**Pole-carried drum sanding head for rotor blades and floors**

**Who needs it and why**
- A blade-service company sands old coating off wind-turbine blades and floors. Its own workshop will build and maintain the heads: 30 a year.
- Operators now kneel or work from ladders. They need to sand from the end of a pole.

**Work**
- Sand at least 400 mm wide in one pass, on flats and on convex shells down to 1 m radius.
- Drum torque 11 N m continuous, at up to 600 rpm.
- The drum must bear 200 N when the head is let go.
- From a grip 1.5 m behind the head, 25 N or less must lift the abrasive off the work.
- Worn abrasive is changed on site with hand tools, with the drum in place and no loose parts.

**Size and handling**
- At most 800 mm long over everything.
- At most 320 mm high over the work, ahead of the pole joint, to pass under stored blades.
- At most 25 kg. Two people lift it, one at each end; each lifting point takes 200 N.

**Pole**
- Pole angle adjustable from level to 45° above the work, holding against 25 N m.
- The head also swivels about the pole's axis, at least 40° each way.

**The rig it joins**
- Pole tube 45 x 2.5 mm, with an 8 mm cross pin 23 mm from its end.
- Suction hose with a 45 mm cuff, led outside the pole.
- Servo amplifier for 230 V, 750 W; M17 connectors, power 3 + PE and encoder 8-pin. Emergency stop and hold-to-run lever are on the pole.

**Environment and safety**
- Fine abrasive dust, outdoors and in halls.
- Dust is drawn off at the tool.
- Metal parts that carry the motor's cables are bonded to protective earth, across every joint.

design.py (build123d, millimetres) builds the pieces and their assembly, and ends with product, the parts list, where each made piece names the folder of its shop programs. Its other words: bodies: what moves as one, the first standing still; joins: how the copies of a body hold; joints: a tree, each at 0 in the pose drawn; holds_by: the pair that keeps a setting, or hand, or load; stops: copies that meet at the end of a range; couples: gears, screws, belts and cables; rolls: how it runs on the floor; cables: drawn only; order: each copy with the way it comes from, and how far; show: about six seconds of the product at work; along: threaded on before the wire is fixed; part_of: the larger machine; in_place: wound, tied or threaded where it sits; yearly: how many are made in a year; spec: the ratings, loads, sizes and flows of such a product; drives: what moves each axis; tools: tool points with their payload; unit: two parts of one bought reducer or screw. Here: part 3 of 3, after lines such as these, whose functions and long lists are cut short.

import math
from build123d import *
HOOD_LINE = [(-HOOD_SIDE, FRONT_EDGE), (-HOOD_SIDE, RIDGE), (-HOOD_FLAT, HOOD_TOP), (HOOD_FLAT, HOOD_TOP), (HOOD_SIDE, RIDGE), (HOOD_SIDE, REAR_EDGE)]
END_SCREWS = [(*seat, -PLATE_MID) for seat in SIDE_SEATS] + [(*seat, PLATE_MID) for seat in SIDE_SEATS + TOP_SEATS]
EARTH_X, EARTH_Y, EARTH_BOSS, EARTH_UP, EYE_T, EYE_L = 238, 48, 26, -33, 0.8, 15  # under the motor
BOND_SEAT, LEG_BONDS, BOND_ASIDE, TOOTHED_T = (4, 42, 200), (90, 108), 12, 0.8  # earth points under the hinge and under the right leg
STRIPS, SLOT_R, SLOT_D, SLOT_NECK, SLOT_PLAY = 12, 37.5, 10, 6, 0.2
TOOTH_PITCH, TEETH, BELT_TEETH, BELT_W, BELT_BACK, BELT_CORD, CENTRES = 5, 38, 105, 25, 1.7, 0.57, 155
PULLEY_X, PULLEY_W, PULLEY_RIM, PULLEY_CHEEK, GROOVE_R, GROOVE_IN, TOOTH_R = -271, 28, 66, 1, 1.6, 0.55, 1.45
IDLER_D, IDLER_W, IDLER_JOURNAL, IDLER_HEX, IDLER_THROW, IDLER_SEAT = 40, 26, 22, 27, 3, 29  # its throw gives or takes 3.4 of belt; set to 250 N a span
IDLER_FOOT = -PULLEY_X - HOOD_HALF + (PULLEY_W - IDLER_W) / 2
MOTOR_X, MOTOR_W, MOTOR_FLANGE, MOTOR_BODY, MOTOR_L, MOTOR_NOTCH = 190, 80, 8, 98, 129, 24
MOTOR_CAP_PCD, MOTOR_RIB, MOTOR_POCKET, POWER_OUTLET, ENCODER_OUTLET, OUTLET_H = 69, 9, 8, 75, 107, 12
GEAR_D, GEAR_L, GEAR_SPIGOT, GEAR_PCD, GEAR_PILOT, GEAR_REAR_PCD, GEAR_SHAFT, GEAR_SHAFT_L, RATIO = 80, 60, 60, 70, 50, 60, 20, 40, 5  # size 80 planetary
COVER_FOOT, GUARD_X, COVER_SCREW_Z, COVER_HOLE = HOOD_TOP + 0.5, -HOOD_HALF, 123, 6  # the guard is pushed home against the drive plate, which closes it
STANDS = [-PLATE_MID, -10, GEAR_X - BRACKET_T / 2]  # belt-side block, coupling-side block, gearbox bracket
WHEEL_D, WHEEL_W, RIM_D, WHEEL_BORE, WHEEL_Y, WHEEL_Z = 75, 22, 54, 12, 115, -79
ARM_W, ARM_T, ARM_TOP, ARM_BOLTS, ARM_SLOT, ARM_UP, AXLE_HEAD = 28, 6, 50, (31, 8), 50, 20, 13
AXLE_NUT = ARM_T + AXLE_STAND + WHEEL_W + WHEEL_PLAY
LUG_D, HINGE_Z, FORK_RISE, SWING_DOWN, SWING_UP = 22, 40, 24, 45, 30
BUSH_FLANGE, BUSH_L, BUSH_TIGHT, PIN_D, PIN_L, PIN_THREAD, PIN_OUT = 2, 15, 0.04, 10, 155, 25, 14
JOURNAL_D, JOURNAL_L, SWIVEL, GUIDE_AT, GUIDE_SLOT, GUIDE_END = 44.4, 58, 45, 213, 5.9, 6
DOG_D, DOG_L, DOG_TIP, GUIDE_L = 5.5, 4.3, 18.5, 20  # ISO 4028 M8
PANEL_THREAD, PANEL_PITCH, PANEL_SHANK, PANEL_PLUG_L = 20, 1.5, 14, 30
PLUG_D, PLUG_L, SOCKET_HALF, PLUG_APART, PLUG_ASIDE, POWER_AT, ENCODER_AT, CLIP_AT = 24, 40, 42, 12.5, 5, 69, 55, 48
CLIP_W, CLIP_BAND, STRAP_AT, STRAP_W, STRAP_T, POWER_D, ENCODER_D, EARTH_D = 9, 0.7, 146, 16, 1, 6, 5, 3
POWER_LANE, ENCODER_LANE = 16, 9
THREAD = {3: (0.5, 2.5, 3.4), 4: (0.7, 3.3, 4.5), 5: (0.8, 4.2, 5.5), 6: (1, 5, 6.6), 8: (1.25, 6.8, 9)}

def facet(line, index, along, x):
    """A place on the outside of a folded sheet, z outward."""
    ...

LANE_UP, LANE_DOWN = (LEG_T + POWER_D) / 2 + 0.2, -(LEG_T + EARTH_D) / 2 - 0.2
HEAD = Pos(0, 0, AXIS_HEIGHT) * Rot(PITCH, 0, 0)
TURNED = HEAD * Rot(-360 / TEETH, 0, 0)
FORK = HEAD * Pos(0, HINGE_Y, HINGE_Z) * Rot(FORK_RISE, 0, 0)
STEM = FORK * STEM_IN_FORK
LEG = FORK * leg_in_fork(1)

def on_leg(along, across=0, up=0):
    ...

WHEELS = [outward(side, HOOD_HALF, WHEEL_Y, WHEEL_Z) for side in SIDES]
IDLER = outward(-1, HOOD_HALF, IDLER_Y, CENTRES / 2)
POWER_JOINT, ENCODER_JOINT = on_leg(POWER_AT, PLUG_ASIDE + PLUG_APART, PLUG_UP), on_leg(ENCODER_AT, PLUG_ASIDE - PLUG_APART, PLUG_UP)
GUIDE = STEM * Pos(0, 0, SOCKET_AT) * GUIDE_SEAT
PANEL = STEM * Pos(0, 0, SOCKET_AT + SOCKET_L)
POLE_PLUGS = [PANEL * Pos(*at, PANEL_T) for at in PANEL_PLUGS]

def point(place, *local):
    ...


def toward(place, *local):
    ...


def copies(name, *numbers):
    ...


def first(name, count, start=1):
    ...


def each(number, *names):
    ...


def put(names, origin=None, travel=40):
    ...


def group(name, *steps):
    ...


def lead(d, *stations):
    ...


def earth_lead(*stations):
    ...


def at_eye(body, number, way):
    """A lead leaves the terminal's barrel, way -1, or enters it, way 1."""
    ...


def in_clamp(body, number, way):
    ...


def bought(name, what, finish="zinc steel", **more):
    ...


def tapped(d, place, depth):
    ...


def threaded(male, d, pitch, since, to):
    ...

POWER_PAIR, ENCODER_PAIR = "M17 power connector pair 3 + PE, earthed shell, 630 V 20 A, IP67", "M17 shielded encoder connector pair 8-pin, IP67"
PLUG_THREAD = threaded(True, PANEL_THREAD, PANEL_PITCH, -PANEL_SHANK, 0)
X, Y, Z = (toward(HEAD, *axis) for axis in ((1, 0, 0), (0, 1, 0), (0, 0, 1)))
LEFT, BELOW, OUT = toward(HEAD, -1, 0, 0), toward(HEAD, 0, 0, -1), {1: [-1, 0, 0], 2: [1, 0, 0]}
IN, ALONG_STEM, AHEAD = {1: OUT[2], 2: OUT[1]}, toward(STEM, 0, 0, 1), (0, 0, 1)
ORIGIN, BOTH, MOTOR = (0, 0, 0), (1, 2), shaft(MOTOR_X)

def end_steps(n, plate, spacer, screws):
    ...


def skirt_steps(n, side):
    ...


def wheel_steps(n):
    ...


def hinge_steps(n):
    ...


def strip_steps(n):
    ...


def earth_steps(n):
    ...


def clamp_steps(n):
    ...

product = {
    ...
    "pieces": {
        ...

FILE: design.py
        **bought("Hinge bolt", "double-end stud M10 x 155, 8.8, plain shank", material="bolt steel 23MnB4", grams=90,
                 threads=[threaded(True, PIN_D, 1.5, z, z + PIN_THREAD) for z in (0, PIN_L - PIN_THREAD)]),
        **bought("Guide screw", "dog-point set screw ISO 4028 M8 x 20", "blackened steel", material="alloy steel 42CrMo4", grams=6,
                 threads=[threaded(True, 8, THREAD[8][0], DOG_L, GUIDE_L)]),
        **bought("Earth eye", "crimp ring terminal M4 for 1.5 mm2", material="copper", grams=1),
        **bought("Earth washer", "toothed contact washer DIN 6798 A 4.3", "stainless steel", material="stainless steel 304", grams=0.2),
        **bought("Small key", "parallel key DIN 6885 A 5 x 5 x 18", "steel", material="steel C45", grams=3),
        **bought("Rivet nut", "steel rivet nut M8 for an 11 hole", material="mild steel S235", grams=7, threads=[tapped(8, Pos(0, 0, 16), 16)]),
        **bought("Power plug", POWER_PAIR, "#303032 paint", material="zinc", grams=55), **bought("Power socket", POWER_PAIR, "#303032 paint", material="zinc", grams=65),
        **bought("Encoder plug", ENCODER_PAIR, "#303032 paint", material="zinc", grams=55), **bought("Encoder socket", ENCODER_PAIR, "#303032 paint", material="zinc", grams=65),
        **bought("Pole power plug", "M17 bulkhead power plug 3 + PE, earthed shell, 630 V 20 A, IP67", "#303032 paint", material="zinc", grams=50, threads=[PLUG_THREAD]),
        **bought("Pole encoder plug", "M17 shielded bulkhead encoder plug 8-pin, IP67", "#303032 paint", material="zinc", grams=50, threads=[PLUG_THREAD]),
        **bought("Plug nut", "nickel-plated lock nut M20 x 1.5", "chrome", material="brass C360", grams=6, threads=[threaded(False, PANEL_THREAD, PANEL_PITCH, 0, 4)]),
        **bought("Leg clip", "worm-drive hose clip 40-60 x 9", "stainless steel", material="stainless steel 304", grams=17, flexible=True),
        **bought("Lead clamp", "nylon P-clip for a 3 mm cable, for M4", "black plastic", material="PA6", grams=0.4),
        **bought("Cable strap", "hook-and-loop cable strap 16 x 150", "#d02a20 fabric", material="fabric", grams=2),
        **bought("Hood screw", "ISO7380 M4x10"), **bought("Strip screw", "ISO7380 M4x10"), **bought("Rail screw", "ISO7380 M4x8"),
        **bought("Gate screw", "ISO7380 M4x10"), **bought("Keeper screw", "ISO4762 M5x10"), **bought("Idler screw", "ISO4762 M6x40"),
        **bought("Rail nut", "CLINCH M4"), **bought("Base nut", "CLINCH M6"), **bought("Collar plug", "ISO4026 M8x8"),
        **bought("Earth stud", "STUD M4x10"), **bought("Earth nut", "ISO10511 M4"), **bought("Earth screw", "ISO7380 M4x8"),
        **bought("P-clip stud", "STUD M4x12"), **bought("P-clip nut", "ISO10511 M4"), **bought("P-clip screw", "ISO7380 M4x8"),
        **bought("Cap screw", "ISO7380 M5x16"), **bought("Housing screw", "ISO7380 M5x20"), **bought("End screw", "ISO10642 M6x20"),
        **bought("Base screw", "ISO4762 M6x14"), **bought("Foot screw", "ISO10642 M5x16"), **bought("Dowel", "ISO2338 4x14", "steel"),
        **bought("Set screw", "ISO4026 M5x6", "blackened steel"), **bought("Clamp screw", "ISO4762 M5x16", "blackened steel"),
        **bought("Gearbox screw", "ISO4762 M6x20"), **bought("Collar screw", "ISO4762 M5x20"), **bought("Encoder screw", "ISO4762 M3x30"),
        **bought("Motor screw", "ISO4762 M6x20"), **bought("Cover screw", "ISO4762 M5x10", "blackened steel"),
        **bought("Long handle screw", "ISO4762 M8x110"), **bought("Short handle screw", "ISO4762 M8x75"), **bought("Axle screw", "ISO4762 M8x55"),
        **bought("Axle washer", "ISO7089 M8"), **bought("Axle nut", "ISO7040 M8"), **bought("Arm washer", "ISO7089 M6"), **bought("Arm bolt", "ISO4017 M6x20"),
        **bought("Hinge nut", "ISO7040 M10"), **bought("Guide nut", "ISO4035 M8"),
    },
    "bodies": {
        "head": ["Hood-1"],
        "drum": each(1, "Drum shaft", "Drum core", "Drum spacer", "Drum pulley") + first("Large key", 3) + first("Cap screw", 8)
                + [name for n in range(1, STRIPS + 1) for name in each(n, "Brush strip", "Strip foot", "Abrasive strip")]
                + [name for n in BOTH for name in each(n, "Drum cap", "Strip keeper", "Keeper screw", "Seal sleeve", "Drum bearing inner", "End washer", "End screw")],
        "countershaft": each(1, "Countershaft", "Counter spacer", "Counter pulley", "Driven hub", "Coupling spider", "Driving hub", "Gearbox output") + each(3, "End washer", "End screw")
                        + ["Gearbox key-1"] + [name for n in BOTH for name in each(n, "Counter bearing inner", "Small key", "Set screw")],
        "rotor": each(1, "Servo rotor", "Gearbox input", "Clamp screw"), "idler": ["Idler roller-1"],
        "fork": each(1, "Left leg", "Right leg", "Stem", "Power plug", "Power socket", "Encoder plug", "Encoder socket", "Leg clip", "Cable strap")
                + first("Fork sleeve", 2) + first("Swing stop", 2) + first("Hinge bush", 4) + first("Earth washer", 2) + first("Earth eye", 2, 5) + first("Earth screw", 2, 2)
                + ["Lead clamp-3", "P-clip screw-1"],
        "pole": each(1, "Pole socket", "Swivel liner", "Guide screw", "Guide nut", "Plug plate", "Pole power plug", "Pole encoder plug")
                + first("Plug nut", 2) + each(3, "Earth stud", "Earth eye", "Earth nut") + each(2, "P-clip stud", "Lead clamp", "P-clip nut"),
        "left arm": each(1, "Wheel arm", "Wheel axle", "Axle screw", "Axle washer", "Axle nut"), "left wheel": each(1, "Wheel rim", "Wheel tyre"),
        "right arm": each(2, "Wheel arm", "Wheel axle", "Axle screw", "Axle washer", "Axle nut"), "right wheel": each(2, "Wheel rim", "Wheel tyre"),
    },
    # All welds are TIG; the lugs and the fork are welded on a dummy hinge pin. The lugs stay as drilled; each sleeve is reamed from its open outer end afterwards.
    # Clinch nuts and studs are clinched, and rivet nuts upset
    "joins": [[name, "Hood-1", "weld"] for name in ["Dust stub-1"] + first("Inner lug", 2) + first("Outer lug", 2) + first("Hinge doubler", 2)]
             + [[name, "Hood-1", "press"] for name in first("Base nut", 4) + first("Earth stud", 2) + ["P-clip stud-1"]]
             + [[name, "Plug plate-1", "press"] for name in ("Earth stud-3", "P-clip stud-2")] + [["Plug plate-1", "Pole socket-1", "weld"]]
             + [[name, f"{side} rail-1", "press"] for side, start in (("Front", 1), ("Rear", 9)) for name in first("Rail nut", 8, start)]
             + [[*each(n, "Abrasive strip", "Strip foot"), "sew"] for n in range(1, STRIPS + 1)]
             + [[f"Dowel-{n}", stand, "press"] for n, stand in enumerate(copies("Bearing block", 1, 1, 2, 2) + copies("Gearbox bracket", 1, 1), 1)]
             + [[f"Counter bearing inner-{n}", "Countershaft-1", "press"] for n in BOTH]
             + [[f"Drum bearing inner-{n}", "Drum shaft-1", "press"] for n in BOTH]
             + [[*each(n, "Circlip", "Bearing housing"), "snap"] for n in BOTH] + [["Gearbox input-1", "Servo rotor-1", "clamp"]]
             + [[*each(1, a, b), "weld"] for a, b in (("Drive cover", "Cover end"), ("Belt guard", "Cover end"), ("Belt guard", "Drive cover"), ("Left leg", "Stem"), ("Right leg", "Stem"))]
             + [[f"{name}-{n}", f"Handle-{(n + 1) // 2}", join] for name, join in (("Handle cap", "weld"), ("Rivet nut", "crimp")) for n in range(1, 5)]
             + [[*each(n, "Swing stop", "Fork sleeve"), "weld"] for n in BOTH]
             + [["Left leg-1", "Fork sleeve-1", "weld"], ["Right leg-1", "Fork sleeve-2", "weld"], ["Swivel liner-1", "Pole socket-1", "press"]]
             + [[f"Hinge bush-{n}", f"Fork sleeve-{(n + 1) // 2}", "press"] for n in range(1, 5)]
             + [["Leg clip-1", name, "clamp"] for name in each(1, "Right leg", "Power plug", "Encoder plug")]
             + [["Cable strap-1", "Right leg-1", "tie"]],
    "joints": [
        {"name": "drum", "type": "hinge", "on": "head", "moves": "drum", "at": point(HEAD, *ORIGIN), "axis": X},
        {"name": "countershaft", "type": "hinge", "on": "head", "moves": "countershaft", "at": point(HEAD, STANDS[1], 0, CENTRES), "axis": X},
        {"name": "rotor", "type": "hinge", "on": "head", "moves": "rotor", "at": point(MOTOR, *ORIGIN), "axis": X},
        {"name": "idler", "type": "hinge", "on": "head", "moves": "idler", "at": point(IDLER, 0, 0, IDLER_FOOT + IDLER_W / 2), "axis": X},
        {"name": "fork", "type": "hinge", "on": "head", "moves": "fork", "at": point(FORK, *ORIGIN), "axis": X, "range": [-SWING_DOWN, SWING_UP], "holds_by": ["Hinge bush-4", "Friction washer-4"]},
        {"name": "swivel", "type": "hinge", "on": "fork", "moves": "pole", "at": point(STEM, 0, 0, GUIDE_AT), "axis": ALONG_STEM, "range": [-SWIVEL, SWIVEL], "holds_by": "hand"},
        *[{"name": f"{side} height", "type": "slide", "on": "head", "moves": f"{side} arm", "at": point(place, *ORIGIN), "axis": Z, "range": [0, ARM_UP],
           "holds_by": [f"Arm washer-{2 * n}", f"Wheel arm-{n}"]} for n, side, place in zip(BOTH, ("left", "right"), WHEELS)],
        *[{"name": f"{side} wheel", "type": "hinge", "on": f"{side} arm", "moves": f"{side} wheel", "at": point(place, 0, 0, AXLE_NUT - WHEEL_W / 2), "axis": X} for side, place in zip(("left", "right"), WHEELS)],
    ],
    "stops": [{"joint": "fork", "at": end, "between": ["Swing stop-2", "Hood-1"]} for end in (-SWING_DOWN, SWING_UP)]
             + [{"joint": "swivel", "at": end, "between": ["Guide screw-1", "Stem-1"]} for end in (-SWIVEL, SWIVEL)]
             + [{"joint": f"{side} height", "at": 0, "between": [f"Wheel arm-{n}", f"Arm bolt-{2 * n - 1}"]} for n, side in zip(BOTH, ("left", "right"))]
             + [{"joint": f"{side} height", "at": ARM_UP, "between": [f"Axle screw-{n}", plate]} for n, side, plate in zip(BOTH, ("left", "right"), ("Drive plate-1", "Idle plate-1"))],
    "couples": [{"follows": "countershaft", "drive": "drum", "between": ["Counter pulley-1", "Drum pulley-1"], "belt": "Belt-1"},
                {"follows": "idler", "drive": "drum", "between": ["Idler roller-1", "Drum pulley-1"], "belt": "Belt-1", "crossed": True},
                {"follows": "rotor", "drive": "countershaft", "ratio": RATIO, "between": ["Gearbox input-1", "Gearbox output-1"], "unit": True}],
    "drives": [{"joint": "drum", "by": ["Servo stator-1", "Servo rotor-1"], "rated": 11, "peak": 15, "speed": 3600, "brake": False}],  # 2.39 N m, and 3.2 at the amplifier's torque limit, x 5 x 0.93; 600 rpm
    "tools": [{"on": "Drum core-1", "at": [0, 0, 0], "payload_kg": 0}],
    # With a foot on the hood, 31 N at the grip sets a new angle.
    "rolls": {"along": [0, 1, 0], "wheels": [["left wheel", "Wheel tyre-1"], ["right wheel", "Wheel tyre-2"]]},
    # Supply, from the rig's cabinet: isolator, 10 A breaker, residual current device and filter feed a 750 W servo amplifier with 230 V single phase, 7 A.
    # Motor: the amplifier's U, V, W and PE, 4.4 A rated and 5.9 A at the torque limit, by a 4 x 0.75 cable: pole power plug, power socket and plug, stator.
    # Encoder: the amplifier's 5 V, 0.2 A, and its serial line, by a shielded cable of four pairs: pole encoder plug, encoder socket and plug, encoder.
    # The winding's thermal protector, 130 C, has one pair of that cable and opens the amplifier's enable input.
    # PE goes to the stator, and from its earth screw by a 1.5 mm2 lead to a stud in the hood. Two more such leads, each on terminals of its own,
    # bridge the hinge, from hood to right leg, and the swivel, from that leg to the plug plate. There is no brake: the amplifier slows the drum.
    # The hold-to-run lever and the emergency stop are on the pole; their safety relay opens the amplifier's torque-off input.
    "cables": [
        lead(POWER_D, ("head", MOTOR, (MOTOR_W / 2 + OUTLET_H, 0, POWER_OUTLET), (1, 0, 0)), ("head", HEAD, (260, 84, 130), (-0.1, 0.3, -1)), ("head", HEAD, (248, 100, 86), (-0.6, 0.6, -0.9)),
             ("head", HEAD, (212, 116, 66), (-1, 0.15, -0.1)), ("fork", POWER_JOINT, (0, 0, -PLUG_L), AHEAD)),
        lead(ENCODER_D, ("head", MOTOR, (MOTOR_W / 2 + OUTLET_H, 0, ENCODER_OUTLET), (1, 0, 0)), ("head", HEAD, (293, 82, 128), (-0.2, 0.3, -1)), ("head", HEAD, (276, 104, 84), (-0.8, 0.6, -0.7)),
             ("head", HEAD, (228, 124, 66), (-1, 0.2, -0.1)), ("fork", ENCODER_JOINT, (0, 0, -PLUG_L), AHEAD)),
        lead(POWER_D, ("fork", POWER_JOINT, (0, 0, SOCKET_HALF), AHEAD), *[("fork", on_leg(STRAP_AT), (POWER_LANE, LANE_UP, z), AHEAD) for z in (0, STRAP_W)],
             ("fork", STEM, (0, -28, 44), (-1, 0, 0.2)), ("fork", STEM, (-84, -22, 116), (0.1, -0.3, 1)), ("fork", STEM, (-38, -46, 178), (0.6, -0.1, 1)),
             ("pole", POLE_PLUGS[0], (0, 0, -PANEL_PLUG_L), AHEAD)),
        lead(ENCODER_D, ("fork", ENCODER_JOINT, (0, 0, SOCKET_HALF), AHEAD), *[("fork", on_leg(STRAP_AT), (ENCODER_LANE, LANE_UP, z), AHEAD) for z in (0, STRAP_W)],
             ("fork", STEM, (16, -26, 62), (-0.7, -0.3, 0.8)), ("fork", STEM, (-7, -30, 115), (0, 0, 1)), ("pole", POLE_PLUGS[1], (0, 0, -PANEL_PLUG_L), AHEAD)),
        earth_lead(at_eye("head", 4, -1), ("head", HEAD, (EARTH_X - EYE_L - 11, 38, 116.6), (0, 1.8, -1)), at_eye("head", 1, 1)),
        earth_lead(at_eye("head", 2, -1), *in_clamp("head", 1, -1), ("head", HEAD, (152, 148, -8), (-0.3, 1, 0.1)),
                   ("fork", on_leg(CLIP_AT), (BOND_ASIDE, -25, -12), (0, 1, 0.5)), *in_clamp("fork", 3, 1), at_eye("fork", 5, 1)),
        earth_lead(at_eye("fork", 6, -1), *[("fork", on_leg(STRAP_AT), (BOND_ASIDE, LANE_DOWN, z), AHEAD) for z in (0, STRAP_W)],
                   ("fork", STEM, (8, 27, 80), (-0.7, 0.3, 1)), ("fork", STEM, (-22, 54, 170), (-0.3, 0.2, 1)), ("pole", PANEL, (-36, 50, -22), (0, -0.3, 1)),
                   *in_clamp("pole", 2, 1), at_eye("pole", 3, 1)),
    ],
    "order": [
        put("Drum shaft-1"), put(copies("Large key", 2, 3), toward(TURNED, *AHEAD), 10), put("Drum cap-1", LEFT, 80), put("Strip keeper-1", X, 520), put("Drum core-1", X, 520),
        put(first("Cap screw", 4) + ["Keeper screw-1"], LEFT, 20), *[step for n in range(1, STRIPS + 1) for step in strip_steps(n)],
        group("cap", put("Drum cap-2"), put("Strip keeper-2", LEFT, 25)), put("@cap", X, 60), put(first("Cap screw", 4, 5) + ["Keeper screw-2"], X, 20),
        put("Seal sleeve-1", LEFT, 70), put("Seal sleeve-2", X),
        *end_steps(1, "Drive plate-1", "Long spacer", "Long handle screw"), put("@end 1", LEFT, 70),
        *end_steps(2, "Idle plate-1", "Short spacer", "Short handle screw"), put("@end 2", X, 50), put("Gate cover-1", X, 10), put(first("Gate screw", 2), X, 15),
        *[put(each(n, "Drum bearing inner", "Drum bearing outer"), OUT[n], 42) for n in BOTH], *[put(f"Shim ring-{n}", LEFT, 35) for n in BOTH],
        *[put(f"Circlip-{n}", OUT[n], 30) for n in BOTH], put("End washer-2", X, 10), put("End screw-2", X, 25),
        put("Drum spacer-1", LEFT, 35), put("Large key-1", toward(TURNED, *AHEAD), 10),
        group("hood", put("Hood-1"), put("Dust stub-1", toward(HEAD, 0, 1, 1), 10), put(first("Inner lug", 2) + first("Outer lug", 2), Y, 10),
              put(first("Hinge doubler", 2), toward(HEAD, 0, -2, -1), 10), put(first("Base nut", 4), BELOW, 15), *earth_steps(1), *earth_steps(2), *clamp_steps(1)),
        put("@hood", Z, 180), *[put(f"Hood screw-{n}", toward(HEAD * facet(HOOD_LINE, *seat), *AHEAD), 15) for n, seat in enumerate(END_SCREWS, 1)],
        *skirt_steps(1, "Front"), *skirt_steps(2, "Rear"),
        group("geared motor", put(each(1, "Gearbox case", "Gearbox output", "Gearbox input")), put("Clamp screw-1", Y, 30), put("Motor collar-1", X, 50), put(first("Collar screw", 4), X, 55),
              put(each(1, "Servo stator", "Servo rotor", "Servo encoder"), X, 45), put(first("Encoder screw", 4), X), put(first("Motor screw", 4), X, 130),
              put("Collar plug-1", Y, 12), put("Gearbox bracket-1", LEFT, 50), put(first("Gearbox screw", 4), LEFT, 30),
              put("Gearbox key-1", Z, 10), put("Driving hub-1", LEFT), put("Set screw-2", Z, 15)),

        group("countershaft", put("Countershaft-1"), *[put(each(n, "Counter bearing inner", "Counter bearing outer"), OUT[n], 60) for n in BOTH],
              put("Bearing block-1", LEFT, 55), put("Bearing block-2", X, 60), put("Counter spacer-1", LEFT), put(first("Small key", 2), Z, 10), put("Driven hub-1", X), put("Set screw-1", Z, 15)),
        # The base is the fixture: each stand lies on it, and is dowelled and screwed before the next is let go
        group("drive", put("Drive base-1"), put("@geared motor", Z, 20), put(first("Dowel", 2, 5), BELOW, 20), put(first("Foot screw", 2, 5), BELOW, 20),
              put("Coupling spider-1", LEFT, 20), {"put": ["@countershaft"], "path": [[-20, 0, 0], [80 * v for v in Z]]},
              *[put(first(name, 2, start), BELOW, 20) for start in (3, 1) for name in ("Dowel", "Foot screw")]),
        put("@drive", Z, 30), put(first("Base screw", 4), Z, 20), put("Earth eye-4", Y, 20), put("Earth screw-1", Y, 20),
        put("Drum pulley-1", LEFT, 30), put("Counter pulley-1", LEFT, 30), put(copies("End washer", 1, 3), LEFT, 10), put(copies("End screw", 1, 3), LEFT, 25),
        {"put": ["Belt-1"], "in_place": "wound"}, put(each(1, "Idler hub", "Idler roller"), LEFT, 45), put("Idler screw-1", LEFT, 50),
        group("cover", put("Drive cover-1"), put("Belt guard-1", BELOW, 10), put("Cover end-1", LEFT, 10)),
        {"put": ["@cover"], "path": [[PULLEY_X - PULLEY_W - GUARD_X - 0.5, 0, 0], [280 * v for v in Z]]},
        put(first("Cover screw", 2), toward(HEAD, 0, -1, 0), 15), put(first("Cover screw", 3, 3), Y, 15),
        group("fork", put("Stem-1"), put("Left leg-1", LEFT, 20), put("Right leg-1", X, 20), put(first("Fork sleeve", 2), toward(FORK, 0, -1, 0), 20),
              *[put(f"Swing stop-{n}", OUT[n], 15) for n in BOTH], put(copies("Hinge bush", 1, 4), X, 20), put(copies("Hinge bush", 2, 3), LEFT, 20),
              *[put(first(name, 2, start), toward(LEG, 0, 0, -1), 15) for name, start in (("Earth washer", 1), ("Earth eye", 5), ("Earth screw", 2))],
              *[put(name, toward(LEG, 0, 0, -1), 15) for name in ("Lead clamp-3", "P-clip screw-1")]),
        put("@fork", Y, 60), *hinge_steps(1), *hinge_steps(2), *wheel_steps(1), *wheel_steps(2),
        group("socket", put("Pole socket-1"), put("Plug plate-1", ALONG_STEM, 50), put("Swivel liner-1", toward(STEM, 0, 0, -1), 60), *earth_steps(3), *clamp_steps(2),
              put(each(1, "Pole power plug", "Pole encoder plug"), ALONG_STEM, 35), put(first("Plug nut", 2), toward(STEM, 0, 0, -1), 30)),
        put("@socket", ALONG_STEM, 65),
        put("Guide screw-1", toward(GUIDE, *AHEAD), 20), put("Guide nut-1", toward(GUIDE, *AHEAD), 10),
        put(each(1, "Power plug", "Power socket"), toward(LEG, *AHEAD), 30), put(each(1, "Encoder plug", "Encoder socket"), toward(LEG, *AHEAD), 30),
        {"put": ["Leg clip-1"], "in_place": "wound"}, {"put": ["Cable strap-1"], "in_place": "tied"},  # the clip is opened, laid round and screwed tight
    ],
    "show": [{"move": {"drum": 720, "fork": 15}, "seconds": 1.2, "steady": True},
             {"move": {"drum": 2160, "roll": -260, "fork": -15, "swivel": 35}, "seconds": 1.8, "steady": True},
             {"move": {"drum": 3600, "roll": 120, "fork": 28, "swivel": -35}, "seconds": 2, "steady": True},
             {"move": {"drum": 4320, "roll": 0, "fork": 0, "swivel": 0}, "seconds": 1, "steady": True}],
    "spec": {"grams": 21500,
             "size": [705, None, None], "volts": 230, "watts": 750,
             "loads": [{"on": "Drum core-1", "newtons": 211, "way": [0, 0, 1]},  # the head's whole weight
                       {"on": "Handle-1", "newtons": 200, "way": [0, 0, 1]}, {"joint": "drum", "newton_metres": 11}, {"joint": "fork", "newton_metres": 25}]},
}
